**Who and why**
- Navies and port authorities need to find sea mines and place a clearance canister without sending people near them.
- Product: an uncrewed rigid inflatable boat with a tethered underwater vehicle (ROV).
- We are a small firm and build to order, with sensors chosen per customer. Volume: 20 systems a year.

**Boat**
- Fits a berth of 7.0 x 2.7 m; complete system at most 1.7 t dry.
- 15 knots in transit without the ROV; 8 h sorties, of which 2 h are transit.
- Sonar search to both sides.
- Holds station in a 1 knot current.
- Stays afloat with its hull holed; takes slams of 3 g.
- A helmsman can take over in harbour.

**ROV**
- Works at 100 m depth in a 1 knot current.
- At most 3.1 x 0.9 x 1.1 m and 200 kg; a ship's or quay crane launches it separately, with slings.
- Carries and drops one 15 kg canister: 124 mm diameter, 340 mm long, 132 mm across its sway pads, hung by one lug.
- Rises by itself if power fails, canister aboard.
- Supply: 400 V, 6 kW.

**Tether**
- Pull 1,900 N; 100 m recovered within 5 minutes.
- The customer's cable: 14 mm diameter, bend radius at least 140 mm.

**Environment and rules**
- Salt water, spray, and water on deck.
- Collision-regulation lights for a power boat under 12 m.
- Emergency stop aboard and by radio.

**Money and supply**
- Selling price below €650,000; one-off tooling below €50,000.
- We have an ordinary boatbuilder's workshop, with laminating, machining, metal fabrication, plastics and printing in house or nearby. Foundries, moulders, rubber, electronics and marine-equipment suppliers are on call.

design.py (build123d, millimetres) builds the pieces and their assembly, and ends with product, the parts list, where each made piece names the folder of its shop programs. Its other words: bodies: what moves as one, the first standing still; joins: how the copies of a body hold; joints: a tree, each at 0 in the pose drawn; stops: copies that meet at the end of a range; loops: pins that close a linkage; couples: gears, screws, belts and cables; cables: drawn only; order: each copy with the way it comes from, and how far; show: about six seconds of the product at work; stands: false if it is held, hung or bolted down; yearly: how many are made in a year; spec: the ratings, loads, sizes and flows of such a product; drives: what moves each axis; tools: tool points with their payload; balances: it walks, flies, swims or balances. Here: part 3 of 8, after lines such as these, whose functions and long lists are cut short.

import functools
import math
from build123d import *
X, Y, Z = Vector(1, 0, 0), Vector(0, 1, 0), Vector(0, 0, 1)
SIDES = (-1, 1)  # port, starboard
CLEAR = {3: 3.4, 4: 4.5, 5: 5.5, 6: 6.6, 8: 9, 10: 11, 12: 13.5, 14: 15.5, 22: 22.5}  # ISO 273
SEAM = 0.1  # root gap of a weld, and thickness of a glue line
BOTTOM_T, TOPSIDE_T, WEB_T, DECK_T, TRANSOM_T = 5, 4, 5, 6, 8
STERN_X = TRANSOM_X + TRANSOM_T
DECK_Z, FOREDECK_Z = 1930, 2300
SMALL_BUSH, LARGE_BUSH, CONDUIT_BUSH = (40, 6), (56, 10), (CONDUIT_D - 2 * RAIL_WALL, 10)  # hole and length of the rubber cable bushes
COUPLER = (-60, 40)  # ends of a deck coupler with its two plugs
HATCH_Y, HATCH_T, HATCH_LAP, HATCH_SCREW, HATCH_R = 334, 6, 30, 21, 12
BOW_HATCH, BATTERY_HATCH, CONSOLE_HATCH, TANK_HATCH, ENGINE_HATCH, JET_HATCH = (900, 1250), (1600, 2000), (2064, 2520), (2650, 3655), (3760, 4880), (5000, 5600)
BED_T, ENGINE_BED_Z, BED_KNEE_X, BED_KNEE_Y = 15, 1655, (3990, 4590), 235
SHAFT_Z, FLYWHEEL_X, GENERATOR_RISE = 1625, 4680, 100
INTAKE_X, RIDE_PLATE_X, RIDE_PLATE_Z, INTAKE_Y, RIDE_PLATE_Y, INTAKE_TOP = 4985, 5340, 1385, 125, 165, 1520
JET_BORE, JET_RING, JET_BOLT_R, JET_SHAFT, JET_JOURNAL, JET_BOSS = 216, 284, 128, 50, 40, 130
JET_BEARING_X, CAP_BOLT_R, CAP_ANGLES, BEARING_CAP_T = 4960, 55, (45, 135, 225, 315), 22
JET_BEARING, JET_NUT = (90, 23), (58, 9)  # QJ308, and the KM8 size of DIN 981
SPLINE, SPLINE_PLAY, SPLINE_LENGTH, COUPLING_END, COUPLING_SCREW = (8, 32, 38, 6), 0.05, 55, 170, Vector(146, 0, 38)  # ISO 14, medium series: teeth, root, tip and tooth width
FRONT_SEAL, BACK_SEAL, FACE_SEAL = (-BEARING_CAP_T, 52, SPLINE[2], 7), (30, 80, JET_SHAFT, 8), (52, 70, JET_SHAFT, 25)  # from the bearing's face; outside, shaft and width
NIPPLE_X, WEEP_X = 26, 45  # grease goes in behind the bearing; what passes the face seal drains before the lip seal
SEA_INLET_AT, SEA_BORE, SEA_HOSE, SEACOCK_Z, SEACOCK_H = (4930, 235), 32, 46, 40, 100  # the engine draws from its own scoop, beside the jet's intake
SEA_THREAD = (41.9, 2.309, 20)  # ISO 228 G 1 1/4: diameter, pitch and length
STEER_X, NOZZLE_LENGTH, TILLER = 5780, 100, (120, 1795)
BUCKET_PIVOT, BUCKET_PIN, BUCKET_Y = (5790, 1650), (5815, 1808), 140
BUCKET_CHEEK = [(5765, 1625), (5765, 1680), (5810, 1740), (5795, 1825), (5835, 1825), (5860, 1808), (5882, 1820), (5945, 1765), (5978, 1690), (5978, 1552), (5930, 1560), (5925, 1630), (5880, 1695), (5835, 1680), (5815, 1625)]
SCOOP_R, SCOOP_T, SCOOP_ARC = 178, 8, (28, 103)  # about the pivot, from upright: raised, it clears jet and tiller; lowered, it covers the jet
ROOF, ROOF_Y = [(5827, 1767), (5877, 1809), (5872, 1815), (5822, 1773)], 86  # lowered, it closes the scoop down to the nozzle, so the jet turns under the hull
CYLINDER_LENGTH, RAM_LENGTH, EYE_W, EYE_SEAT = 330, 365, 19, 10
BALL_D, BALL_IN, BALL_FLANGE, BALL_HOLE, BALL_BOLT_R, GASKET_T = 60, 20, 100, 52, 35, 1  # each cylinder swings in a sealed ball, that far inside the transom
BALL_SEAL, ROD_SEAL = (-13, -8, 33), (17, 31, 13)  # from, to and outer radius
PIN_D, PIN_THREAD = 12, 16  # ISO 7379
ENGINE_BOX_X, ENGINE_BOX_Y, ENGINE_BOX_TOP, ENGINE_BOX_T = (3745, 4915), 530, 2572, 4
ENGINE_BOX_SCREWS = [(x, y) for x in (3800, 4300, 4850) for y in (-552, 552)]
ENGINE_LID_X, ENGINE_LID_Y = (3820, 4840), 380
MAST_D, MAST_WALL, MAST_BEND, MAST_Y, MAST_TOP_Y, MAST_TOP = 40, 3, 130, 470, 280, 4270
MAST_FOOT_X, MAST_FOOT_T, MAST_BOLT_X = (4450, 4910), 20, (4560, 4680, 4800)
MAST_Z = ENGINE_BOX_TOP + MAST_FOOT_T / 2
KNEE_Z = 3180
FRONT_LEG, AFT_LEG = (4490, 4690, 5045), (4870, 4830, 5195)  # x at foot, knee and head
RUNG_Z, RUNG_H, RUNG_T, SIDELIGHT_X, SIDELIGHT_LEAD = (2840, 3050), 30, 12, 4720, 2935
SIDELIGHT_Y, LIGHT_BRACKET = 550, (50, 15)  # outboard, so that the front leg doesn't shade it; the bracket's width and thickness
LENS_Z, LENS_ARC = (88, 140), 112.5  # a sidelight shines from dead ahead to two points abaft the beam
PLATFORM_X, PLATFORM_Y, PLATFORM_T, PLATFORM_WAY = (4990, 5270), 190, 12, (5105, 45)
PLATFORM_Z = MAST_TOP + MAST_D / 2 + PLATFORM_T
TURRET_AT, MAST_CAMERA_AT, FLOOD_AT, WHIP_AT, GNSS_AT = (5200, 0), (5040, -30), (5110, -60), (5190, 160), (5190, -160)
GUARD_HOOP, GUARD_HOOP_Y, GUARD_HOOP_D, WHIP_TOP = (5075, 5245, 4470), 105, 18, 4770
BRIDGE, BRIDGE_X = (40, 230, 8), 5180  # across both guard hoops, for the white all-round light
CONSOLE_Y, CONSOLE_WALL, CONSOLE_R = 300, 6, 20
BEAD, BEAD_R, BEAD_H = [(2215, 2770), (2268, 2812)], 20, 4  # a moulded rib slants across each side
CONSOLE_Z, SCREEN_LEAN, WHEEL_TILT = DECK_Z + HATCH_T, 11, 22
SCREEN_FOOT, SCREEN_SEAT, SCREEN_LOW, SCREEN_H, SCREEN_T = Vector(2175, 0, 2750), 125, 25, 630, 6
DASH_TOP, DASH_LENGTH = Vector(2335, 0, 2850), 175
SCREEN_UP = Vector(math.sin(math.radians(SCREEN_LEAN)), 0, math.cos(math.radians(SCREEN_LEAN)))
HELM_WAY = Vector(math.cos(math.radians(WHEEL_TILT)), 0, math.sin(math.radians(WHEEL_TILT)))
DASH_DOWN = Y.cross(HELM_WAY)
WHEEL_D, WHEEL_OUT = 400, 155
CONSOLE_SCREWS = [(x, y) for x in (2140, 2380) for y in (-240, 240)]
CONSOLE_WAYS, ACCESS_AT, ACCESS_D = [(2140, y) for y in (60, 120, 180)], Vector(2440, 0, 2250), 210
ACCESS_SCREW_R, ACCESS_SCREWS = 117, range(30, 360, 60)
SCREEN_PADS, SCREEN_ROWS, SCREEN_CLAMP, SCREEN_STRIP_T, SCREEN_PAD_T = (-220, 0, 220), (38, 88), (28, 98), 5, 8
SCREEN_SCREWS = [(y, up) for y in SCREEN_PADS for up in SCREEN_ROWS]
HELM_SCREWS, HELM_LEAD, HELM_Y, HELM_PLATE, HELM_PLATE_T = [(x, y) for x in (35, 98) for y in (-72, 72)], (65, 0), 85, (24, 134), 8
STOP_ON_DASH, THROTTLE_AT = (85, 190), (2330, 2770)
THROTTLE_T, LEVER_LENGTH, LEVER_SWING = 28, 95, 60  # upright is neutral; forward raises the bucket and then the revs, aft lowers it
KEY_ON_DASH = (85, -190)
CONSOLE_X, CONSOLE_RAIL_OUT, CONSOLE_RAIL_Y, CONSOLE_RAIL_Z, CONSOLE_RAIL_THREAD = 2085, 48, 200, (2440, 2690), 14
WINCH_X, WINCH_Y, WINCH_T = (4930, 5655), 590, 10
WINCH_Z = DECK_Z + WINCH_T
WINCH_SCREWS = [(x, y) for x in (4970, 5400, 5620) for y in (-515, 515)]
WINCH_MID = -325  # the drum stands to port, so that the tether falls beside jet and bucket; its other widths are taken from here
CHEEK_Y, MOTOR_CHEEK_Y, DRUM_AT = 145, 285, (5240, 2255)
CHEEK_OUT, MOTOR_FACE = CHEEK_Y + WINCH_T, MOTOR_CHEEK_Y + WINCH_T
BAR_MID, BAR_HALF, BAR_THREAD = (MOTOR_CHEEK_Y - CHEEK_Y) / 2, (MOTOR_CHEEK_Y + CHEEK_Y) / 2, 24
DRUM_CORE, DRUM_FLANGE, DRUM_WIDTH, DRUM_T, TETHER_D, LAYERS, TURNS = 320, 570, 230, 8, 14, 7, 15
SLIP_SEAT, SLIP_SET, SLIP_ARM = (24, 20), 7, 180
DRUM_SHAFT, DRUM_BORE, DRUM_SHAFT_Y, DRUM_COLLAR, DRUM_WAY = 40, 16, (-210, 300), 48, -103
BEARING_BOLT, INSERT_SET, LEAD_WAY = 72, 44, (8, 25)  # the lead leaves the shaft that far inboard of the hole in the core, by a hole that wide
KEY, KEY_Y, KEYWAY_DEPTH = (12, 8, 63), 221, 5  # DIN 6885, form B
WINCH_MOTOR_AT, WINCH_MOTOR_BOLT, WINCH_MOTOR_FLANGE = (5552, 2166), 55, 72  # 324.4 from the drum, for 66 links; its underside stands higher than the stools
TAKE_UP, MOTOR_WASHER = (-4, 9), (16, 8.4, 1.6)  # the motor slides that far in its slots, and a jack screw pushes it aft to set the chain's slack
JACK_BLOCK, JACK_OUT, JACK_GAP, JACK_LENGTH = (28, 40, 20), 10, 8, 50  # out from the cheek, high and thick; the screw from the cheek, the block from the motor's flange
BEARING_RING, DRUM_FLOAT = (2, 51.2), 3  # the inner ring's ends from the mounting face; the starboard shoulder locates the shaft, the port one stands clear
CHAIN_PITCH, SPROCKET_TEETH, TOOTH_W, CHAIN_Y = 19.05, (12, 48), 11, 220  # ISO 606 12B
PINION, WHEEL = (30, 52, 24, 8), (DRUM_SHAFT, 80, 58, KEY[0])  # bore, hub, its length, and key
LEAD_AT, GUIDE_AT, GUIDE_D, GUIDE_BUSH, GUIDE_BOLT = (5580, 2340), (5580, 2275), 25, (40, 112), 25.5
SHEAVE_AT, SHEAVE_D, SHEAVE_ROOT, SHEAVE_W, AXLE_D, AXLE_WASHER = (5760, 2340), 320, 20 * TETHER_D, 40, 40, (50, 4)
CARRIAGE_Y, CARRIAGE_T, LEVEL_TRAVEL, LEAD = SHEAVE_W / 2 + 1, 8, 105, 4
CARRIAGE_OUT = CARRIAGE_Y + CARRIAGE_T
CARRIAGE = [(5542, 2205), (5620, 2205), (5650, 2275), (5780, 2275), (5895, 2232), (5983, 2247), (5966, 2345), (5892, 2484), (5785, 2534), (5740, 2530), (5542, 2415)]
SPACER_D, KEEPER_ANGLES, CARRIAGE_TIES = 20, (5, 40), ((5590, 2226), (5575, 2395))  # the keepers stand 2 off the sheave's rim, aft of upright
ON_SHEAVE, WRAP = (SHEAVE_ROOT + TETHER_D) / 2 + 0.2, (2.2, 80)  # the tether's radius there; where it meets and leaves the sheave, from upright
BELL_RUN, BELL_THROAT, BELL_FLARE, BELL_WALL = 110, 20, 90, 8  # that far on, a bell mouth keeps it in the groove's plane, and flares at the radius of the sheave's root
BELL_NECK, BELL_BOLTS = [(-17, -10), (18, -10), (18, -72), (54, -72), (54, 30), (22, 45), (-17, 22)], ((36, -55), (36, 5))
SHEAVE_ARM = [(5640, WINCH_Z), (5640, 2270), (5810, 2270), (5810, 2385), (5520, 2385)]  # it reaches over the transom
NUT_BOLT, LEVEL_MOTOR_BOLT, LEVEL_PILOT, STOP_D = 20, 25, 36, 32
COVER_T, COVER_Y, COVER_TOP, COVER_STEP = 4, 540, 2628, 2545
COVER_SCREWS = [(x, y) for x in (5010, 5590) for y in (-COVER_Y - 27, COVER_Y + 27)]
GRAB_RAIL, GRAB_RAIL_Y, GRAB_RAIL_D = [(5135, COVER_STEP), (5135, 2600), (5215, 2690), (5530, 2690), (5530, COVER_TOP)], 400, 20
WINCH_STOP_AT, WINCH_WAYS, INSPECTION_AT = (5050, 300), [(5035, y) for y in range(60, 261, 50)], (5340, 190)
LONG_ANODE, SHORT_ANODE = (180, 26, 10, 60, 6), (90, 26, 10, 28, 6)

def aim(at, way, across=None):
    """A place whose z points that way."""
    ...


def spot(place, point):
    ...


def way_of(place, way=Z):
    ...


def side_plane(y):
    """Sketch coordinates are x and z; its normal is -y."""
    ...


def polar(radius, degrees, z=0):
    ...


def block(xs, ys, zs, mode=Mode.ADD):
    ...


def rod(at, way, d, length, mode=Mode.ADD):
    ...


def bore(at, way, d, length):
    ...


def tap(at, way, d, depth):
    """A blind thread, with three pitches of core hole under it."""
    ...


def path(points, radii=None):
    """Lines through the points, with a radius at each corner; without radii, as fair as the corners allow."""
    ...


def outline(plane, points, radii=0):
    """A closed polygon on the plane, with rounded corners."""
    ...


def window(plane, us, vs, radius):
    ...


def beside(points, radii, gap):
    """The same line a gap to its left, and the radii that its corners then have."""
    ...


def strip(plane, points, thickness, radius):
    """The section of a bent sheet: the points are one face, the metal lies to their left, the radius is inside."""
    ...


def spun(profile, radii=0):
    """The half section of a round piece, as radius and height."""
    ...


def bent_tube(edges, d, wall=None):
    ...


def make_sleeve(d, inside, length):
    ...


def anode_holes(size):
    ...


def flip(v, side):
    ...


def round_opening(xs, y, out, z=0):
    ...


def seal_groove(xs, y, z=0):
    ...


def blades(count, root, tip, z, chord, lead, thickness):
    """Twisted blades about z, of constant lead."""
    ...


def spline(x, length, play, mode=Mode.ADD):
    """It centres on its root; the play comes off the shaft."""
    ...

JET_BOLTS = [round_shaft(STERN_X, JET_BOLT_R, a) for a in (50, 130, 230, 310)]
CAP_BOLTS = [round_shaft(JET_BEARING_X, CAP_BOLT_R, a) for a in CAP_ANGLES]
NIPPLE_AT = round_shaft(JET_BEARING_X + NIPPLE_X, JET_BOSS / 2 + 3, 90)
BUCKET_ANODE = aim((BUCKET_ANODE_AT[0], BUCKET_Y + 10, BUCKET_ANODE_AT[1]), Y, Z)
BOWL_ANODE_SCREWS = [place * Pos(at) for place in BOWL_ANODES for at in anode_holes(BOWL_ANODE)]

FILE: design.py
BUCKET_ANODE_SCREWS = [BUCKET_ANODE * Pos(at) for at in anode_holes(SHORT_ANODE)]


def make_intake():
    top, sill = SHAFT_Z + JET_BORE / 2, SHAFT_Z - JET_BORE / 2
    with BuildPart() as intake:
        block((RIDE_PLATE_X, STERN_X), (-RIDE_PLATE_Y, RIDE_PLATE_Y), (RIDE_PLATE_Z, INTAKE_TOP))
        extrude(outline(side_plane(INTAKE_Y), [(INTAKE_X, INTAKE_TOP), (INTAKE_X, 1445), (5050, 1405), (5400, 1392), (5480, 1392), (5480, top + 12), (5340, top + 12), (5060, INTAKE_TOP)], [0, 12, 150, 0, 0, 0, 200, 0]), 2 * INTAKE_Y, -Y)
        rod((5480, 0, SHAFT_Z), X, JET_BORE + 24, STERN_X - 5480)
        rod((STERN_X, 0, SHAFT_Z), -X, JET_RING, 32)
        rod((JET_BEARING_X, 0, SHAFT_Z), X, 104, 300)
        rod((JET_BEARING_X, 0, SHAFT_Z), X, JET_BOSS, 85)
        rod(NIPPLE_AT, -Z, 20, 10)
        extrude(outline(side_plane(JET_BORE / 2), [(4990, 1360), (5290, 1360), (5330, 1450), (5468, sill), (5468, top), (5345, top), (5050, 1490)], [0, 0, 80, 0, 0, 190, 60]), JET_BORE, -Y, mode=Mode.SUBTRACT)
        for y in (-54, 0, 54):
            extrude(outline(side_plane(y + 4), [(5000, 1440), (5050, 1408), (5335, 1397), (5335, 1422), (5050, 1440)]), 8, -Y)  # grate
        bore((5400, 0, SHAFT_Z), X, JET_BORE, 300)
        bore((JET_BEARING_X, 0, SHAFT_Z), X, JET_SHAFT + 3, 320)
        for x, outside, _, width in (BACK_SEAL, FACE_SEAL):
            bore((JET_BEARING_X, 0, SHAFT_Z), X, outside - 0.04, x + width)
        bore((JET_BEARING_X, 0, SHAFT_Z), X, JET_BEARING[0] - 0.01, JET_BEARING[1])
        bore((JET_BEARING_X + WEEP_X, 0, SHAFT_Z), -Z, 12, JET_BOSS / 2 + 1)
        for at in JET_BOLTS:
            bore(at, -X, 10, 24)
        for at in CAP_BOLTS:
            bore(at, X, 8, 20)
        bore(NIPPLE_AT, -Z, 6, 35)
    return intake.part


def make_bearing_cap():
    """It clamps the outer ring, covers the shaft's nut and holds the front seal."""
    _, outside, shaft, width = FRONT_SEAL
    with BuildPart() as cap:
        add(make_sleeve(JET_BOSS, shaft + 4, BEARING_CAP_T))
        bore((0, 0, 0), Z, outside - 0.04, width)
        bore((0, 0, BEARING_CAP_T), -Z, JET_BEARING[0] - 12, JET_NUT[1] + 3)
        for a in CAP_ANGLES:
            bore(polar(CAP_BOLT_R, a), Z, CLEAR[8], BEARING_CAP_T)
    return cap.part


def make_shaft_seal(size):
    x, outside, shaft, width = size
    with BuildPart() as seal:
        revolve(window(Plane.XZ, (shaft / 2 + 0.02, outside / 2), (x, x + width), 0), Axis.Z)
    return seal.part


def make_nipple():
    """DIN 71412."""
    with BuildPart() as nipple:
        studded([(4, 0), (4, 3), (2.2, 4), (2.2, 6), (3.2, 7.5), (2, 10), (0, 10)], 0, 6, 5)
    return nipple.part


def make_sea_inlet():
    """z = 0 is the inside of the bottom plate."""
    d, _, length = SEA_THREAD
    with BuildPart() as inlet:
        rod((0, 0, -BOTTOM_T), Z, d, BOTTOM_T + SEACOCK_Z + length)
        rod((0, 0, 0), Z, 70, 6)
        bore((0, 0, -BOTTOM_T), Z, SEA_BORE, BOTTOM_T + SEACOCK_Z + length)
    return inlet.part


def make_inlet_scoop():
    """z = 0 is the outside of the bottom plate; its slots face forward."""
    with BuildPart() as scoop:
        extrude(outline(side_plane(34), [(-45, 0), (10, 28), (36, 28), (36, 0)], [0, 20, 10, 0]), 68, -Y)
        extrude(outline(side_plane(30), [(-36, 0), (11, 24), (32, 24), (32, 0)], [0, 16, 6, 0]), 60, -Y, mode=Mode.SUBTRACT)
        for y in range(-24, 25, 8):
            block((-32, 8), (y - 2.5, y + 2.5), (0, 28), Mode.SUBTRACT)
    return scoop.part


def make_seacock():
    """Its motor and hand lever reach forward into the engine hatch."""
    d, _, length = SEA_THREAD
    with BuildPart() as cock:
        revolve(spun([(0, 0), (27, 0), (27, 18), (32, 24), (32, 56), (24, 64), (19, 64), (19, SEACOCK_H), (0, SEACOCK_H)]), Axis.Z)
        rod((0, 0, 42), -X, 20, 122)
        extrude(window(Plane.YZ.offset(-40), (-30, 30), (12, 72), 8), 72, -X)
        extrude(window(Plane.YZ.offset(-116), (-12, 12), (28, 150), 8), 6, -X)
        bore((0, 0, 0), Z, SEA_BORE, SEACOCK_H)
        bore((0, 0, 0), Z, d, length)
    return cock.part


def make_jet_bowl():
    axis, along = Axis((0, 0, SHAFT_Z), X), Plane.XY.offset(SHAFT_Z)
    with BuildPart() as bowl:
        revolve(outline(along, [(STERN_X, JET_BORE / 2), (STERN_X, JET_RING / 2), (STERN_X + 12, JET_RING / 2), (STERN_X + 12, 116), (5725, 112), (5765, 86), (STEER_X, 86), (STEER_X, 76), (5762, 78), (5720, 104)]), axis)
        revolve(outline(along, [(5690, 0), (5690, 46), (5725, 42), (STEER_X, 8), (STEER_X, 0)]), axis)
        for k in range(5):
            add(Solid.extrude(outline(along.offset(-2.5), [(5692, 35), (5692, 109), (5720, 107), (5745, 92), (5745, 20)]), Z * 5).rotate(axis, 72 * k + 18))
        for s in SIDES:
            rod((STEER_X - 8, 0, SHAFT_Z + s * 80), Z * s, 36, 12)
            rod((STEER_X, 0, SHAFT_Z + s * 80), Z * s, 16, 38)
            extrude(outline(side_plane(s * (BUCKET_Y - 8.5) + 7.5), [(STERN_X + 6, 1590), (5812, 1632), (5812, 1668), (STERN_X + 6, 1680)], [0, 12, 12, 0]), 15, -Y)
            rod((BUCKET_PIVOT[0], s * (BUCKET_Y - 2), BUCKET_PIVOT[1]), Y * s, 20, 13)
        bore((5690, 0, SHAFT_Z), X, 25.1, 40)  # water-lubricated tail bush
        for at in JET_BOLTS:
            bore(at, X, CLEAR[10], 12)
        for place in BOWL_ANODE_SCREWS:
            bore(place.position, way_of(place, -Z), 6, 15)
    return bowl.part


def make_jet_shaft():
    """Shoulder and nut clamp the bearing's inner ring, which slips over the thinner nose."""
    nose, shoulder, thread_x = FLYWHEEL_X + COUPLING_END - SPLINE_LENGTH, JET_BEARING_X + JET_BEARING[1], JET_BEARING_X - JET_NUT[1] - 2
    steps = [(nose + SPLINE_LENGTH + 8, SPLINE[2]), (thread_x, SPLINE[2]), (thread_x, JET_JOURNAL), (shoulder, JET_JOURNAL), (shoulder, JET_SHAFT - 1), (shoulder + 2, JET_SHAFT), (5688, JET_SHAFT), (5688, 25), (5726, 25)]
    with BuildPart() as shaft:
        revolve(outline(Plane.XY, [(steps[0][0], 0), *[(x, d / 2) for x, d in steps], (steps[-1][0], 0)]), Axis.X)
        spline(nose, SPLINE_LENGTH + 8, SPLINE_PLAY)
    return shaft.part


def make_impeller():
    with BuildPart() as impeller:
        revolve(spun([(JET_SHAFT / 2, 0), (JET_SHAFT / 2 + 4, 0), (46, 85), (46, 120), (JET_SHAFT / 2, 120)]), Axis.Z)
        add(blades(4, JET_SHAFT / 2 + 2, JET_BORE / 2 - 0.5, 62, 130, 260, 5))
        bore((0, 0, -10), Z, JET_SHAFT, 140)
    return impeller.part


def make_nozzle():
    """The origin is where the steering axis crosses the jet's."""
    with BuildPart() as nozzle:
        revolve(outline(Plane.XY, [(-20, 96), (-20, 104), (20, 104), (NOZZLE_LENGTH, 90), (NOZZLE_LENGTH, 82), (20, 96)]), Axis.X)
        for s in SIDES:
            extrude(outline(Plane.XY.offset(-120), [(-30, s * 18), (-8, s * 18), (58, s * 120), (-30, s * 120)]), 240, Z, mode=Mode.SUBTRACT)
            rod((0, 0, s * 94), Z * s, 40, 26 + 25 * (s < 0))
        block((-22, 22), (-22, 22), (-96, 96), Mode.SUBTRACT)
        extrude(window(Plane.XY.offset(106), (-14, 14), (-14, TILLER[0]), [13, 13, 0, 0]), 20, Z)  # the tiller is cranked under the bucket's roof
        rod((0, TILLER[0], 106), Z, 30, TILLER[1] - SHAFT_Z - EYE_SEAT - 106)
        bore((0, TILLER[0], TILLER[1] - SHAFT_Z), -Z, 10, 30)
        bore((0, 0, -118.3), Z, 16.1, 236.6)
    return nozzle.part


def make_bucket():
    with BuildPart() as bucket:
        for s in SIDES:
            extrude(outline(side_plane(s * (BUCKET_Y + 5) + 5), BUCKET_CHEEK, 6), 10, -Y)
        pivot = Axis((BUCKET_PIVOT[0], 0, BUCKET_PIVOT[1]), Y)
        scoop = window(Plane.YZ.offset(BUCKET_PIVOT[0]), (-BUCKET_Y - 5, BUCKET_Y + 5), (BUCKET_PIVOT[1] + SCOOP_R, BUCKET_PIVOT[1] + SCOOP_R + SCOOP_T), 0)
        revolve(scoop.rotate(pivot, SCOOP_ARC[0]), pivot, SCOOP_ARC[1] - SCOOP_ARC[0])
        extrude(outline(side_plane(ROOF_Y), ROOF), ROOF_Y + BUCKET_Y + 5, -Y)
        rod((BUCKET_PIN[0], -BUCKET_Y - 10, BUCKET_PIN[1]), Y, 24, PIN_THREAD)
        for place in BUCKET_ANODE_SCREWS:
            bore(place.position, -Y, 6, 10)
        bore((BUCKET_PIVOT[0], -200, BUCKET_PIVOT[1]), Y, 20.1, 400)
        bore((BUCKET_PIN[0], -BUCKET_Y - 10, BUCKET_PIN[1]), Y, 10, PIN_THREAD)
    return bucket.part


def make_cylinder_case():
    """The origin is the middle of its ball nose, whose trunnions lie along z."""
    with BuildPart() as case:
        Sphere(BALL_D / 2, rotation=(0, 90, 45))
        rod((0, 0, -42), Z, PIN_D, 84)
        rod((0, 0, 0), -X, 36, 40)
        rod((-40, 0, 0), -X, 52, CYLINDER_LENGTH - 40)
        rod((-CYLINDER_LENGTH, -50, 0), X, 50, 150)
        block((-CYLINDER_LENGTH, 35 - CYLINDER_LENGTH), (-50, 0), (-22, 22))
        bore((BALL_D, 0, 0), -X, 16.1, CYLINDER_LENGTH + BALL_D - 30)
        bore((ROD_SEAL[0], 0, 0), X, 2 * ROD_SEAL[2], BALL_D)
    return case.part


def make_rod_seal():
    """Lip seal and scraper."""
    start, end, radius = ROD_SEAL
    with BuildPart() as seal:
        revolve(outline(Plane.XY, [(start, 8.02), (start, radius), (end - 4, radius), (end, 9), (end, 8.02)]), Axis.X)
    return seal.part


def ball_bolts(x=BALL_IN):
    return [Vector(x, at.X, at.Y) for at in (polar(BALL_BOLT_R, a) for a in CAP_ANGLES)]


def make_ball_socket():
    """Its threads are blind, and lie within the gasket. Its two halves are drawn as one."""
    start, end, radius = BALL_SEAL
    with BuildPart() as socket:
        rod((BALL_IN - GASKET_T, 0, 0), -X, BALL_FLANGE, 35)
        rod((0, 0, 0), X, BALL_HOLE, BALL_IN + TRANSOM_T)
        Sphere(BALL_D / 2 + SEAM, rotation=(0, 90, 45), mode=Mode.SUBTRACT)
        bore((0, 0, 0), X, BALL_HOLE - 6, BALL_D)
        bore((start, 0, 0), X, 2 * radius, end - start)
        bore((0, 0, -42.2), Z, PIN_D + SEAM, 84.4)
        for at in ball_bolts(BALL_IN - GASKET_T):
            bore(at, -X, 6, 12)
    return socket.part


def make_ball_seal():
    start, end, radius = BALL_SEAL
    with BuildPart() as seal:
        rod((start, 0, 0), X, 2 * radius, end - start)
        Sphere(BALL_D / 2 + 0.02, rotation=(0, 90, 45), mode=Mode.SUBTRACT)
    return seal.part


def make_socket_gasket():
    with BuildPart() as gasket:
        rod((BALL_IN, 0, 0), -X, BALL_FLANGE, GASKET_T)
        for at, d in [(X * BALL_IN, BALL_HOLE + 0.4), *[(at, CLEAR[6]) for at in ball_bolts()]]:
            bore(at, -X, d, GASKET_T)
    return gasket.part


def make_cylinder_rod():
    """The origin is the middle of its eye."""
    with BuildPart() as ram:
        rod((-8, 0, 0), -X, 16, RAM_LENGTH - 8)
        rod((0, 0, -EYE_W / 2), Z, 26, EYE_W)
        bore((0, 0, -EYE_W), Z, PIN_D, 2 * EYE_W)
    return ram.part


@functools.cache
def make_outlet(d):
    r = d / 2
    with BuildPart() as outlet:
        revolve(spun([(r - 3, -60), (r, -60), (r, 0), (r + 14, 0), (r + 14, 4), (r - 3, 4)]), Axis.Z)
    return outlet.part


# Engine box and mast


def mast_bolts():
    return [Vector(x, s * MAST_Y, ENGINE_BOX_TOP) for s in SIDES for x in MAST_BOLT_X]


def make_engine_box():
    half = [(ENGINE_BOX_Y + 40, DECK_Z), (ENGINE_BOX_Y - ENGINE_BOX_T, DECK_Z), (ENGINE_BOX_Y - ENGINE_BOX_T, ENGINE_BOX_TOP - ENGINE_BOX_T)]
    with BuildPart() as box:
        extrude(strip(Plane.YZ.offset(ENGINE_BOX_X[0] + COVER_T), [*[(-y, z) for y, z in half], *half[::-1]], ENGINE_BOX_T, 6), ENGINE_BOX_X[1] - ENGINE_BOX_X[0] - 2 * COVER_T, X)
        for at in ENGINE_BOX_SCREWS:
            bore((*at, DECK_Z), Z, CLEAR[6], ENGINE_BOX_T)
        for at in mast_bolts():
            bore(at, -Z, CLEAR[8], ENGINE_BOX_T)
        for s in SIDES:
            bore((FRONT_LEG[0], s * MAST_Y, ENGINE_BOX_TOP), -Z, SMALL_BUSH[0], ENGINE_BOX_T)
        extrude(round_opening(ENGINE_LID_X, ENGINE_LID_Y, 0, ENGINE_BOX_TOP), ENGINE_BOX_T, -Z, mode=Mode.SUBTRACT)
    return box.part


def make_engine_lid():
    """Frame and lift-out lid are drawn as one."""
    rim = lambda out, z: round_opening(ENGINE_LID_X, ENGINE_LID_Y, out, ENGINE_BOX_TOP + z)
    with BuildPart() as lid:
        extrude(rim(22, 0), 6, Z)
        extrude(rim(-1, 0), 18, -Z)
        extrude(rim(-6, 6) - rim(-9, 6), 4, -Z, mode=Mode.SUBTRACT)
        for y in (-300, 300):
            extrude(window(Plane.XY.offset(ENGINE_BOX_TOP + 6), (ENGINE_LID_X[0] + 40, ENGINE_LID_X[0] + 80), (y - 50, y + 50), 15), 14, -Z, mode=Mode.SUBTRACT)  # catches
    return lid.part


def make_engine_box_end():
    with BuildPart() as end:
        extrude(window(Plane.YZ, (-ENGINE_BOX_Y, ENGINE_BOX_Y), (DECK_Z, ENGINE_BOX_TOP), [0, 0, 10, 10]), COVER_T, X)
        for s in SIDES:
            for k in range(5):
                extrude(window(Plane.YZ, (s * 220 - 160, s * 220 + 160), (2330 + 36 * k, 2346 + 36 * k), 7), COVER_T, X, mode=Mode.SUBTRACT)  # air for the engine
    return end.part


def make_mast_doubler():
    with BuildPart() as doubler:
        extrude(window(Plane.XY, (MAST_BOLT_X[0] - 30, MAST_BOLT_X[-1] + 30), (-25, 25), 6), BED_T, -Z)
        for x in MAST_BOLT_X:
            bore((x, 0, 0), -Z, 8, BED_T)
    return doubler.part


def leg_x(leg, z):
    return leg[0] + (leg[1] - leg[0]) * (z - MAST_Z) / (KNEE_Z - MAST_Z)


def make_mast_foot():
    with BuildPart() as foot:
        extrude(window(Plane.XY, MAST_FOOT_X, (-42, 42), 20), MAST_FOOT_T, Z)
        for x in MAST_BOLT_X:
            bore((x, 0, 0), Z, CLEAR[8], MAST_FOOT_T)
        for leg in (FRONT_LEG, AFT_LEG):
            with BuildSketch():
                with Locations((leg[0], 0)):
                    SlotCenterToCenter(abs(leg_x(leg, MAST_Z + MAST_FOOT_T) - leg[0]) + 2.4, MAST_D + 2 * SEAM)
            extrude(amount=MAST_FOOT_T, mode=Mode.SUBTRACT)
    return foot.part


def hoop_path(leg):
    half = [Vector(leg[0], MAST_Y, MAST_Z), Vector(leg[1], MAST_Y, KNEE_Z), Vector(leg[2], MAST_TOP_Y, MAST_TOP)]
    return path([*[flip(p, -1) for p in half], *half[::-1]], MAST_BEND)


def hoop_holes():
    """Where cables leave the front hoop: a point of its centre line, the way out and the diameter."""
    aft = Vector(KNEE_Z - MAST_Z, 0, FRONT_LEG[0] - FRONT_LEG[1]).normalized()
    return [(Vector(FRONT_LEG[2], 0, MAST_TOP), -Z, 22), *[(Vector(leg_x(FRONT_LEG, SIDELIGHT_LEAD + 4), s * MAST_Y, SIDELIGHT_LEAD + 4), aft, 14) for s in SIDES]]


def make_hoop(leg):
    with BuildPart() as hoop:
        add(bent_tube(hoop_path(leg), MAST_D, MAST_WALL))
        if leg == FRONT_LEG:
            for at, way, d in hoop_holes():
                bore(at, way, d, MAST_D)
    return hoop.part


def make_rung(z):
    edge = lambda leg, h, s: (leg_x(leg, h) + s * (MAST_D / 2 + 0.1) * math.hypot(1, (leg[1] - leg[0]) / (KNEE_Z - MAST_Z)), h)
    low, high = z - RUNG_H / 2, z + RUNG_H / 2
    with BuildPart() as rung:
        extrude(outline(side_plane(RUNG_T / 2), [edge(FRONT_LEG, low, 1), edge(AFT_LEG, low, -1), edge(AFT_LEG, high, -1), edge(FRONT_LEG, high, 1)]), RUNG_T, -Y)
    return rung.part


def make_light_bracket():
    """Welded to the low rung, it carries a sidelight outboard of the front leg. Its top is z = 0."""
    width, thickness = LIGHT_BRACKET
    with BuildPart() as bracket:
        extrude(window(Plane.XY, (-width / 2, width / 2), (MAST_Y + RUNG_T / 2 + SEAM - SIDELIGHT_Y, width / 2), [0, 0, 12, 12]), thickness, -Z)
        bore((0, 0, 0), -Z, 6, thickness)
    return bracket.part


def make_platform():
    with BuildPart() as platform:
        extrude(window(Plane.XY.offset(PLATFORM_Z), PLATFORM_X, (-PLATFORM_Y, PLATFORM_Y), 25), PLATFORM_T, -Z)
        for at in (TURRET_AT, MAST_CAMERA_AT, FLOOD_AT, WHIP_AT, GNSS_AT):
            bore((*at, PLATFORM_Z), -Z, 10, PLATFORM_T)
        bore((*PLATFORM_WAY, PLATFORM_Z), -Z, LARGE_BUSH[0], PLATFORM_T)
    return platform.part


def guard_hoop_path():
    front, aft, top = GUARD_HOOP
    return path([(front, 0, PLATFORM_Z), (front, 0, top), (aft, 0, top), (aft, 0, PLATFORM_Z)], 54)


def make_guard_hoop():
    return bent_tube(guard_hoop_path(), GUARD_HOOP_D)


def studded(profile, radii=0, thread=10, stud=11):
    """A round fitting that stands on z = 0 and screws in by its own stud."""
    revolve(spun([(0, 0), *profile], radii), Axis.Z)
    rod((0, 0, 0), -Z, thread, stud)


def make_turret():
    with BuildPart() as turret:
        studded([(55, 0), (55, 20), (0, 20)])
        with Locations((0, 0, 78)):
            Sphere(75)
        rod((-50, 0, 85), -X, 60, 28)
    return turret.part


def make_mast_camera():
    with BuildPart() as camera:
        studded([(22, 0), (22, 20), (0, 20)])
        rod((55, 0, 48), -X, 66, 105)
        rod((-30, 0, 48), -X, 76, 28)
        bore((-58, 0, 48), X, 60, 14)
    return camera.part


def make_floodlight():
    with BuildPart() as light:
        studded([(16, 0), (16, 75), (0, 75)])
        revolve(outline(Plane.XY.offset(98), [(-65, 0), (-65, 52), (-20, 52), (30, 25), (30, 0)], [0, 3, 20, 10, 0]), Axis((0, 0, 98), X))
    return light.part


def make_whip():
    with BuildPart() as whip:
        studded([(16, 0), (16, 70), (8, 85), (6, WHIP_TOP - PLATFORM_Z), (0, WHIP_TOP - PLATFORM_Z)])
    return whip.part


def make_gnss_antenna():
    with BuildPart() as antenna:
        studded([(13, 0), (13, 25), (36, 35), (36, 65), (0, 65)], [0, 0, 0, 0, 22, 0])
    return antenna.part


def make_sidelight(lens=False):
    """Its body, or the lens in the body's window."""
    low, high = LENS_Z
    with BuildPart() as light:
        studded([(18, 0), (52, 45), (52, 115), (22, 160), (0, 160)], [0, 0, 50, 50, 15, 0], 6, 14)
        revolve(spun([(24, low), (60, low), (60, high), (24, high)]).rotate(Axis.Z, 180 - LENS_ARC / 2), Axis.Z, LENS_ARC, mode=Mode.INTERSECT if lens else Mode.SUBTRACT)
    return light.part

def make_light_bridge():
    length, width, thickness = BRIDGE
    with BuildPart() as bridge:
        extrude(window(Plane.XY, (-length / 2, length / 2), (-width / 2, width / 2), 8), thickness, -Z)
        bore((0, 0, 0), -Z, 8, thickness)
    return bridge.part


def make_all_round_light():
    with BuildPart() as light:
        studded([(17, 0), (17, 12), (15, 12), (15, 32), (0, 32)], [0, 0, 1, 0, 8, 0], 8, BRIDGE[2])
    return light.part


# Console

SCREEN_PLANE = Plane(SCREEN_FOOT, x_dir=Y, z_dir=SCREEN_UP)  # its y points forward
DASH = Plane(DASH_TOP, x_dir=DASH_DOWN, z_dir=HELM_WAY)
ACCESS = Plane(ACCESS_AT, x_dir=Y, z_dir=X)


@functools.cache
def console_form(wall=0):
    """The outside of the console, or with a wall the room in it."""
    corners = [Vector(2260, 0, CONSOLE_Z), Vector(CONSOLE_X, 0, CONSOLE_Z), Vector(CONSOLE_X, 0, SCREEN_FOOT.Z - 15), SCREEN_FOOT, SCREEN_FOOT + SCREEN_UP * SCREEN_SEAT, DASH_TOP,
               DASH_TOP + DASH_DOWN * DASH_LENGTH, Vector(2440, 0, 2655), Vector(2440, 0, CONSOLE_Z), Vector(2260, 0, CONSOLE_Z)]
    points, radii = beside([(p.X, p.Z) for p in corners], [CONSOLE_R + 4] * 8, -wall)
    with BuildPart() as form:
        extrude(outline(side_plane(CONSOLE_Y - wall), points[1:-1], radii), 2 * (CONSOLE_Y - wall), -Y)
        fillet([edge for face in form.faces().filter_by(Axis.Y) for edge in face.edges()], CONSOLE_R - wall)
        for s in SIDES:
            start, end = (Vector(x, s * (CONSOLE_Y + BEAD_H - BEAD_R), z) for x, z in BEAD)
            radius, length = BEAD_R - wall, (end - start).length
            add(aim(start, end - start, Y * -s) * Solid.revolve(spun([(0, -radius - 1), (radius, -radius - 1), (radius, length + radius + 1), (0, length + radius + 1)], [0, radius - 1, radius - 1, 0]), 360, Axis.Z))
    return form.part


def screen_screws():
    return [SCREEN_PLANE.from_local_coords((y, 0, up)) for y, up in SCREEN_SCREWS]


def console_rail_feet():
    return [Vector(CONSOLE_X, s * CONSOLE_RAIL_Y, z) for s in SIDES for z in CONSOLE_RAIL_Z]


def console_rail_path():
    low, high = CONSOLE_RAIL_Z
    return path([(0, 0, low), (-CONSOLE_RAIL_OUT, 0, low), (-CONSOLE_RAIL_OUT, 0, high), (0, 0, high)], 30)


def make_console_rail():
    with BuildPart() as rail:
        add(bent_tube(console_rail_path(), GRAB_RAIL_D))
        for z in CONSOLE_RAIL_Z:
            tap((0, 0, z), -X, 8, CONSOLE_RAIL_THREAD)
    return rail.part


def console_holes():
    """Place, way in and diameter."""
    return [*[(Vector(*at, CONSOLE_Z), Z, CLEAR[8]) for at in CONSOLE_SCREWS], *[(Vector(*at, CONSOLE_Z), Z, 30) for at in CONSOLE_WAYS], *[(at, -SCREEN_PLANE.y_dir, CLEAR[6]) for at in screen_screws()],
            *[(DASH.from_local_coords((*at, 0)), -HELM_WAY, CLEAR[6]) for at in HELM_SCREWS], (DASH.from_local_coords((*HELM_LEAD, 0)), -HELM_WAY, 16),
            *[(at, X, CLEAR[8]) for at in console_rail_feet()],
            *[(DASH.from_local_coords((*at, 0)), -HELM_WAY, CLEAR[22]) for at in (STOP_ON_DASH, KEY_ON_DASH)], (Vector(THROTTLE_AT[0], -CONSOLE_Y, THROTTLE_AT[1]), Y, CLEAR[22]),
            *[(ACCESS.from_local_coords(polar(ACCESS_SCREW_R, a)), -X, 2.2) for a in ACCESS_SCREWS]]


def make_console():
    with BuildPart() as console:
        add(console_form())
        add(console_form(CONSOLE_WALL), mode=Mode.SUBTRACT)
        for at, way, d in console_holes():
            bore(at - way, way, d, CONSOLE_WALL + 2)
        bore(ACCESS_AT, -X, ACCESS_D, CONSOLE_WALL + 1)
    return console.part


def make_access_hatch():
    """Frame and screw-in lid, with a bar to turn it by, are drawn as one."""
    r = ACCESS_D / 2 - 1
    with BuildPart() as hatch:
        revolve(spun([(0, -8), (r - 4, -8), (r - 4, -16), (r, -16), (r, 0), (r + 22, 0), (r + 20, 6), (r - 8, 6), (r - 8, 5), (60, 5), (56, -4), (0, -4)]), Axis.Z)
        block((-62, 62), (-7, 7), (-5, 5))
        for a in ACCESS_SCREWS:
            bore(polar(ACCESS_SCREW_R, a), Z, CLEAR[3], 6)
    return hatch.part


def make_windscreen():
    """x across, y forward, z up the screen."""
    y = CONSOLE_Y + 3
    with BuildPart() as screen:
        extrude(strip(Plane.XY.offset(SCREEN_LOW), [(-y, -100), (-y, 0), (y, 0), (y, -100)], SCREEN_T, 10), SCREEN_H - SCREEN_LOW, Z)
        extrude(outline(Plane.YZ.offset(-400), [(-101, 150), (-18, SCREEN_H + 1), (-101, SCREEN_H + 1)]), 800, X, mode=Mode.SUBTRACT)
        extrude(outline(Plane.YZ.offset(-400), [(-101, 150), (-18, SCREEN_LOW - 1), (-101, SCREEN_LOW - 1)]), 800, X, mode=Mode.SUBTRACT)
        for across, up in SCREEN_SCREWS:
            bore((across, 0, up), Y, 8, SCREEN_T)
    return screen.part


def make_screen_plate(pads, thickness, hole):
    """The strip in front of the screen, or a tapped pad inside the console."""
    with BuildPart() as plate:
        extrude(window(side_plane(thickness), (pads[0] - 30, pads[-1] + 30), SCREEN_CLAMP, 6), thickness, -Y)
        for across in pads:
            for up in SCREEN_ROWS:
                bore((across, 0, up), Y, hole, thickness)
    return plate.part


def make_helm_plate():
    with BuildPart() as plate:
        extrude(window(Plane.XY, HELM_PLATE, (-HELM_Y, HELM_Y), 10), HELM_PLATE_T, -Z)
        for at, d in [*[(at, 6) for at in HELM_SCREWS], (HELM_LEAD, 30)]:
            bore((*at, 0), -Z, d, HELM_PLATE_T)
    return plate.part


def make_helm():
    with BuildPart() as helm:
        extrude(window(Plane.XY, (20, 110), (-HELM_Y, HELM_Y), 12), 6, Z)
        revolve(spun([(0, 6), (56, 6), (60, 60), (40, 108), (0, 108)], [0, 5, 20, 8, 0]), Axis.Z)
        extrude(outline(side_plane(25), [(30, 6), (110, 6), (120, 110), (30, 100)], 5), 50, -Y)
        bore((0, 0, 108), -Z, 19.1, 50)
        for at in HELM_SCREWS:
            bore((*at, 0), Z, CLEAR[6], 6)
    return helm.part


def make_wheel():
    """With its 19 mm shaft."""
    with BuildPart() as wheel:
        revolve(window(Plane.XZ, (WHEEL_D / 2 - 30, WHEEL_D / 2), (WHEEL_OUT - 15, WHEEL_OUT + 15), 13), Axis.Z)
        rod((0, 0, 60), Z, 19, 50)
        rod((0, 0, 108.5), Z, 70, 36)
        for a in (60, 180, 300):
            spoke = polar(WHEEL_D / 2 - 15, a, WHEEL_OUT) - polar(20, a, 125)
            rod(polar(20, a, 125), spoke, 16, spoke.length)
    return wheel.part


def make_stop_button():
    """The 22 mm size of IEC 60947-5-1, threaded M22 x 1."""
    with BuildPart() as button:
        revolve(spun([(0, -45), (10, -45), (10, -12), (11, -12), (11, 0), (16, 0), (16, 10), (10, 10), (10, 18), (20, 18), (20, 30), (0, 30)], [0] * 10 + [8, 0]), Axis.Z)
    return button.part


def make_key_switch():
    with BuildPart() as switch:
        studded([(15, 0), (15, 6), (10, 14), (0, 14)], 0, 22, 12)
        rod((0, 0, 0), -Z, 20, 45)
        extrude(window(side_plane(2), (-11, 11), (12, 38), 5), 4, -Y)
    return switch.part


def make_deck_coupler():
    """Coupler and both plugs are drawn as one."""
    with BuildPart() as coupler:
        studded([(14, 0), (14, 10), (10, 10), (10, COUPLER[1]), (0, COUPLER[1])], 0, 22, 12)
        rod((0, 0, 0), -Z, 20, -COUPLER[0])
    return coupler.part


def lever_stop(half, radius, depth, mode=Mode.ADD):
    """A sector under the throttle's face, that many degrees to each side."""
    revolve(window(Plane.XZ, (0, radius), (THROTTLE_T - depth, THROTTLE_T + 1), 0).rotate(Axis.Z, -half), Axis.Z, 2 * half, mode=mode)


def make_throttle():
    with BuildPart() as throttle:
        with BuildSketch():
            Ellipse(58, 32)
        extrude(amount=THROTTLE_T)
        fillet(throttle.edges().group_by(Axis.Z)[-1], 8)
        rod((0, 0, 0), -Z, 22, 30)
        bore((0, 0, 4), Z, 14.1, THROTTLE_T)
        lever_stop(LEVER_SWING + 15, 16.2, 6.2, Mode.SUBTRACT)
    return throttle.part


def make_throttle_lever():
    with BuildPart() as lever:
        rod((0, 0, 4.2), Z, 14, THROTTLE_T)
        rod((0, 0, THROTTLE_T + 0.2), Z, 40, 18)
        lever_stop(15, 16, 6)
        extrude(window(Plane.XY.offset(THROTTLE_T + 6), (-LEVER_LENGTH, 0), (-10, 10), 0), 10, Z)
        add(Pos(-LEVER_LENGTH, 0, THROTTLE_T + 4) * Solid.revolve(window(Plane.XZ, (0, 15), (0, 80), [0, 3, 10, 0]), 360, Axis.Z))
    return lever.part


# Winch


def make_winch_base():
    with BuildPart() as base:
        extrude(window(Plane.XY.offset(DECK_Z), WINCH_X, (-WINCH_Y, WINCH_Y), 20), WINCH_T, Z)
        for at in WINCH_SCREWS:
            bore((*at, DECK_Z), Z, CLEAR[8], WINCH_T)
        for at in COVER_SCREWS:
            bore((*at, DECK_Z), Z, 6, WINCH_T)
        for at in WINCH_WAYS:
            bore((*at, DECK_Z), Z, 22, WINCH_T)
        bore((*INSPECTION_AT, DECK_Z), Z, ACCESS_D, WINCH_T)
        for a in ACCESS_SCREWS:
            bore(polar(ACCESS_SCREW_R, a) + (*INSPECTION_AT, DECK_Z), Z, 3, WINCH_T)
        seal_groove(JET_HATCH, HATCH_Y, DECK_Z)
    return base.part


def about(at, offsets):
    return [(at[0] + x, at[1] + z) for x, z in offsets]


DRUM_BOLTS = about(DRUM_AT, [(-BEARING_BOLT, 0), (BEARING_BOLT, 0)])
WINCH_MOTOR_BOLTS = about(WINCH_MOTOR_AT, [(s * WINCH_MOTOR_BOLT, 0) for s in SIDES] + [(0, -WINCH_MOTOR_BOLT)])
LEVEL_MOTOR_BOLTS = about(LEAD_AT, [(s * LEVEL_MOTOR_BOLT, t * LEVEL_MOTOR_BOLT) for s in SIDES for t in SIDES])
NUT_BOLTS = about(LEAD_AT, [(s * NUT_BOLT, 0) for s in SIDES])
GUIDE_BOLTS = about(GUIDE_AT, [(s * GUIDE_BOLT, 0) for s in SIDES])
SPACERS = [*CARRIAGE_TIES, *about(SHEAVE_AT, [(at.Y, at.X) for at in (polar((SHEAVE_D + SPACER_D) / 2 + 2, a) for a in KEEPER_ANGLES)])]
SLIP_RING_BOLT = (DRUM_AT[0] + SLIP_ARM, DRUM_AT[1])
BELL_WAY = X.rotate(Axis.Y, WRAP[1])
BELL = aim(Vector(SHEAVE_AT[0], WINCH_MID, SHEAVE_AT[1]) + BELL_WAY.cross(Y) * ON_SHEAVE + BELL_WAY * BELL_RUN, BELL_WAY, BELL_WAY.cross(Y))
CARRIAGE_BOLTS = [*SPACERS, *[(at.X, at.Z) for at in (spot(BELL, (x, 0, z)) for x, z in BELL_BOLTS)]]


def cheek(edge, holes, slots=()):
    with BuildPart() as plate:
        extrude(outline(side_plane(WINCH_T / 2), edge, [0 if z == WINCH_Z else 15 for x, z in edge]), WINCH_T, -Y)
        for (x, z), d in holes:
            bore((x, -WINCH_T, z), Y, d, 2 * WINCH_T)
        for (x, z), d in slots:
            with BuildSketch(Plane.XZ):
                with Locations((x + sum(TAKE_UP) / 2, z)):
                    SlotCenterToCenter(TAKE_UP[1] - TAKE_UP[0], d)
            extrude(amount=WINCH_T, both=True, mode=Mode.SUBTRACT)
    return plate.part


def drum_seat():
    """The edge and holes of a cheek round the slot that the drum's shaft drops into."""
    edge = [*about(DRUM_AT, [(110, 50), (27, 50), (27, -27), (-27, -27), (-27, 50), (-110, 50)]), (DRUM_AT[0] - 215, WINCH_Z)]
    return edge, [*[(at, CLEAR[14]) for at in DRUM_BOLTS], *[(at, 110) for at in about(DRUM_AT, [(-80, -195), (80, -195)])]]


BAR_HOLES = [(GUIDE_AT, CLEAR[8]), (SHEAVE_AT, AXLE_D + 0.4)]


def make_port_cheek():
    edge, holes = drum_seat()
    return cheek([*SHEAVE_ARM, *edge], [*holes, *BAR_HOLES, (LEAD_AT, 16), ((5510, 2090), 160)])


def make_starboard_cheek():
    edge, holes = drum_seat()
    return cheek([(DRUM_AT[0] + 215, WINCH_Z), *edge], holes)


def make_motor_cheek():
    x, z = SLIP_RING_BOLT
    return cheek([*SHEAVE_ARM, (x - 20, z + 25), (x - 20, WINCH_Z)],
                 [*BAR_HOLES, (LEAD_AT, LEVEL_PILOT + 0.4), *[(at, 4) for at in LEVEL_MOTOR_BOLTS], (SLIP_RING_BOLT, 8)], [(WINCH_MOTOR_AT, 60.4), *[(at, CLEAR[8]) for at in WINCH_MOTOR_BOLTS]])


def make_jack_block():
    """The origin is on its thread, in the face toward the motor."""
    out, height, thickness = JACK_BLOCK
    with BuildPart() as jack:
        extrude(window(Plane.XY, (-JACK_OUT, out - JACK_OUT), (-height / 2, height / 2), [0, 8, 8, 0]), thickness, Z)
        bore((0, 0, 0), Z, 8, thickness)
    return jack.part


def make_drum_flange():
    with BuildPart() as flange:
        add(make_sleeve(DRUM_FLANGE, DRUM_COLLAR + 2 * SEAM, DRUM_T))
        for k in range(6):
            bore(polar(100, 60 * k), Z, 70, DRUM_T)
    return flange.part


def make_drum_core():
    with BuildPart() as core:
        add(make_sleeve(DRUM_CORE, DRUM_CORE - 2 * WEB_T, DRUM_WIDTH))
        bore((0, 0, DRUM_WIDTH / 2 + DRUM_WAY), X, 20, DRUM_CORE)  # the tether's inner end
    return core.part


def drum_shaft_profile():
    (a, b), seat, collar, ring = DRUM_SHAFT_Y, DRUM_SHAFT / 2, DRUM_COLLAR / 2, CHEEK_OUT + BEARING_RING[0]
    return [(seat - 1, a), (seat, a + 1), (seat, DRUM_FLOAT - ring), (collar, DRUM_FLOAT - ring), (collar, ring), (seat, ring), (seat, b - 1), (seat - 1, b)]


def slip_seat():
    (d, depth), end = SLIP_SEAT, DRUM_SHAFT_Y[1]
    return [(d / 2 + 0.5, end), (d / 2, end - 0.8), (d / 2, end - depth - 1), (DRUM_BORE / 2, end - depth - 4)]


KEYWAY_W = KEY[0] - 0.04  # P9


def make_key():
    width, height, length = KEY
    with BuildPart() as key:
        block((-width / 2, width / 2), (0, height), (0, length))
    return key.part


def make_drum_shaft():
    with BuildPart() as shaft:
        revolve(spun([(DRUM_BORE / 2, DRUM_SHAFT_Y[0]), *drum_shaft_profile(), *slip_seat()]), Axis.Z)
        bore((-DRUM_COLLAR / 2, 0, DRUM_WAY + LEAD_WAY[0]), X, LEAD_WAY[1], DRUM_COLLAR)
        bore((0, 0, DRUM_SHAFT_Y[1] - SLIP_SET), X, 6, DRUM_SHAFT)
        with BuildSketch(side_plane(DRUM_SHAFT / 2 - KEYWAY_DEPTH)):
            with Locations((0, KEY_Y + 50)):
                SlotCenterToCenter(100, KEYWAY_W, rotation=90)
        extrude(amount=-DRUM_SHAFT, mode=Mode.SUBTRACT)
    return shaft.part


def make_flange_bearing():
    """UCFL 208: 175 x 100, with holes of 16 at 144."""
    with BuildPart() as housing:
        extrude(outline(Plane.XY, [(-104, 0), (0, -57), (104, 0), (0, 57)], [15.5, 50, 15.5, 50]), 15, Z)
        rod((0, 0, 0), Z, 96, 36)
        bore((0, 0, 0), Z, 54.1, 36)
        for s in SIDES:
            bore((s * BEARING_BOLT, 0, 0), Z, 16, 15)
    return housing.part


def make_bearing_insert():
    with BuildPart() as insert:
        revolve(window(Plane.XZ, (DRUM_SHAFT / 2 + 0.02, 27), BEARING_RING, 0), Axis.Z)
        bore((0, 0, INSERT_SET), Y, 8, DRUM_SHAFT)
    return insert.part


def make_winch_motor():
    """The origin is on its output, in the mounting face."""
    with BuildPart() as motor:
        revolve(spun([(0, 4), (30, 4), (30, 0), (72, 0), (72, -14), (62, -14), (62, -115), (75, -120), (75, -310), (64, -315), (64, -385), (0, -385)]), Axis.Z)
        block((-40, 40), (60, 112), (-270, -180))
        for k in range(16):
            add(Solid.make_box(10, 4, 170, Plane((70, -2, -300))).rotate(Axis.Z, 22.5 * k))
        bore((0, 0, 4), -Z, PINION[0] + 0.1, 44)
        for x, z in WINCH_MOTOR_BOLTS:
            bore((WINCH_MOTOR_AT[0] - x, z - WINCH_MOTOR_AT[1], 0), -Z, 8, 14)
    return motor.part


def make_winch_output():
    """With its 8 x 7 key."""
    d, end = PINION[0], MOTOR_FACE - CHAIN_Y + TOOTH_W / 2
    with BuildPart() as output:
        rod((0, 0, -38), Z, d, 38 + end)
        block((-PINION[3] / 2, PINION[3] / 2), (0, d / 2 + 3), (end - 34, end - 2))
    return output.part


def sprocket_radius(teeth):
    return CHAIN_PITCH / 2 / math.sin(math.pi / teeth)


def set_screw_z(size):
    return (TOOTH_W + size[2]) / 2


def set_screws(size):
    """The way out, and the radius that the tip bears on."""
    return [(X, size[0] / 2), (Y, size[0] / 2 + KEY[1] - KEYWAY_DEPTH)]


def make_sprocket(teeth, size):
    """With a keyway; one set screw bears on the key, the other on the shaft."""
    radius, (shaft, hub, length, key) = sprocket_radius(teeth), size
    with BuildPart() as sprocket:
        with BuildSketch(Plane.XY.offset(-TOOTH_W / 2)):
            Circle(radius + 1)
            with PolarLocations(radius, teeth):
                Circle(6.1, mode=Mode.SUBTRACT)
        extrude(amount=TOOTH_W)
        rod((0, 0, TOOTH_W / 2), Z, hub, length)
        bore((0, 0, -TOOTH_W), Z, shaft + 0.04, 2 * TOOTH_W + length)
        block((-key / 2 - 0.02, key / 2 + 0.02), (0, shaft / 2 + 3.3), (-TOOTH_W, TOOTH_W + length), Mode.SUBTRACT)
        for way, seat in set_screws(size):
            bore(Z * set_screw_z(size), way, 8, hub)
    return sprocket.part


def chain_loop(grow):
    a, b = Vector(*WINCH_MOTOR_AT), Vector(*DRUM_AT)
    r, s = (sprocket_radius(teeth) + grow for teeth in SPROCKET_TEETH)
    way = (b - a).normalized()
    out = [way.rotate(Axis.Z, k * math.degrees(math.acos((r - s) / (b - a).length))) for k in SIDES]
    return side_plane(0) * Face(Wire([Edge.make_three_point_arc(a + out[0] * r, a - way * r, a + out[1] * r), Edge.make_line(a + out[1] * r, b + out[1] * s),
                                      Edge.make_three_point_arc(b + out[1] * s, b + way * s, b + out[0] * s), Edge.make_line(b + out[0] * s, a + out[0] * r)]))


def make_chain():
    """Side plates and rollers are drawn as one band."""
    with BuildPart() as chain:
        extrude(chain_loop(8), 11, both=True)
        extrude(chain_loop(1.02), TOOTH_W / 2 + 0.35, both=True, mode=Mode.SUBTRACT)
        extrude(chain_loop(-8), 11, both=True, mode=Mode.SUBTRACT)
    return chain.part


def make_slip_ring():
    """The origin is the end of the drum's shaft; a torque arm reaches aft to the motor's cheek."""
    reach = DRUM_SHAFT_Y[1] - MOTOR_FACE
    with BuildPart() as ring:
        rod((0, 0, 8), Z, 78, 95)
        block((-SLIP_ARM - 12, 0), (-12, 12), (8, 14))
        rod((-SLIP_ARM, 0, -reach), Z, 20, reach + 14)
        bore((-SLIP_ARM, 0, -reach), Z, CLEAR[8], reach + 14)
        bore((0, 0, 8), Z, 30.1, 60)
    return ring.part


def make_slip_rotor():
    with BuildPart() as rotor:
        revolve(spun([(8, -SLIP_SEAT[1]), (SLIP_SEAT[0] / 2 - 0.07, -SLIP_SEAT[1]), (SLIP_SEAT[0] / 2 - 0.07, 0), (19, 0), (19, 7), (15, 7), (15, 66), (8, 66)]), Axis.Z)
    return rotor.part


def make_cross_bar(d, half):
    """The guide bar, or the axle that the sheave turns and slides on."""
    with BuildPart() as bar:
        rod((0, 0, -half), Z, d, 2 * half)
        for s in SIDES:
            tap((0, 0, s * half), Z * -s, 8, BAR_THREAD)
    return bar.part


STOP_LENGTHS = (MOTOR_CHEEK_Y - LEVEL_TRAVEL + CARRIAGE_OUT - GUIDE_BUSH[1], CHEEK_Y - LEVEL_TRAVEL - CARRIAGE_OUT)


def make_stop(k):
    return make_sleeve(STOP_D, GUIDE_D + 0.2, STOP_LENGTHS[k])


def make_carriage_plate():
    """Two of them fork the sheave, push it along its axle and clamp the bell mouth."""
    holes = [(LEAD_AT, 28.4), (GUIDE_AT, GUIDE_BUSH[0] + 2 * SEAM), (SHEAVE_AT, AXLE_D + 1), *[(at, CLEAR[8]) for at in CARRIAGE_BOLTS], *[(at, 5) for at in (*NUT_BOLTS, *GUIDE_BOLTS)]]
    with BuildPart() as plate:
        extrude(outline(side_plane(CARRIAGE_T / 2), CARRIAGE, 12), CARRIAGE_T, -Y)
        for (x, z), d in holes:
            bore((x, -CARRIAGE_T, z), Y, d, 2 * CARRIAGE_T)
    return plate.part


def make_guide_bush():
    """z = 0 is the underside of its flange."""
    (d, length), inside = GUIDE_BUSH, GUIDE_D / 2 + 0.04
    with BuildPart() as bush:
        revolve(window(Plane.XZ, (inside, d / 2), (-2 * CARRIAGE_OUT, length - 2 * CARRIAGE_OUT), 0), Axis.Z)
        add(make_sleeve(62, d - 2, 8))
        for s in SIDES:
            bore((s * GUIDE_BOLT, 0, 0), Z, CLEAR[5], 8)
    return bush.part


def make_lead_nut():
    with BuildPart() as nut:
        revolve(spun([(10, -36), (14, -36), (14, 0), (26, 0), (26, 8), (10, 8)]), Axis.Z)
        for x, z in NUT_BOLTS:
            bore((x - LEAD_AT[0], z - LEAD_AT[1], 0), Z, CLEAR[5], 8)
    return nut.part


def make_lead_screw():
    """Tr 20 x 4. Its journal takes the thrust, between shoulder and collar; the other end is bored for the motor's shaft."""
    with BuildPart() as screw:
        revolve(spun([(4, 0.3 - BAR_HALF), (10, 0.3 - BAR_HALF), (10, BAR_HALF - 2.2), (5.98, BAR_HALF - 2.2), (5.98, BAR_HALF + 25), (0, BAR_HALF + 25), (0, 22 - BAR_HALF), (4, 22 - BAR_HALF)]), Axis.Z)
        bore((0, 0, 12 - BAR_HALF), Y, 5, 10)
    return screw.part


def make_level_motor():
    with BuildPart() as motor:
        extrude(window(Plane.XY, (-30, 30), (-30, 30), 5), 6, -Z)
        rod((0, 0, 0), -Z, 56, 175)  # with its gearhead
        rod((0, 0, 0), Z, LEVEL_PILOT, 3)
        bore((0, 0, 3), -Z, 8.1, 30)
        for x, z in LEVEL_MOTOR_BOLTS:
            bore((x - LEAD_AT[0], z - LEAD_AT[1], 0), -Z, CLEAR[4], 6)
    return motor.part


def make_level_output():
    with BuildPart() as output:
        rod((0, 0, -26), Z, 8, 56)
        block((-4, 4), (3.5, 4), (12, 30), Mode.SUBTRACT)
    return output.part


@functools.cache
def make_bush(shaft, d, length):
    """A flanged plain bush to ISO 3547, drawn free: an H7 seat closes its bore to E10. z = 0 is the underside of its flange."""
    with BuildPart() as bush:
        revolve(spun([(shaft / 2 + 0.06, -length), (d / 2 - 0.4, -length), (d / 2 + 0.02, -length + 0.8), (d / 2 + 0.02, 0), (d / 2 + 2, 0), (d / 2 + 2, 2), (shaft / 2 + 0.06, 2)]), Axis.Z)
    return bush.part


def make_sheave():
    """Its groove opens at 60 degrees from a round floor that beds the tether."""
    r, half, inside, floor = SHEAVE_D / 2, SHEAVE_W / 2, AXLE_D / 2 + 0.06, TETHER_D / 2 + 0.5
    apex = SHEAVE_ROOT / 2 - floor
    mouth = (r - apex) * math.tan(math.radians(30))
    with BuildPart() as sheave:
        revolve(spun([(inside, -half), (r, -half), (r, -mouth), (apex, 0), (r, mouth), (r, half), (inside, half)], [0, 1.5, 2, floor, 2, 1.5, 0]), Axis.Z)
        for s in SIDES:
            revolve(spun([(40, s * half), (46, s * 8), (apex - 14, s * 8), (apex - 8, s * half)]), Axis.Z, mode=Mode.SUBTRACT)
    return sheave.part
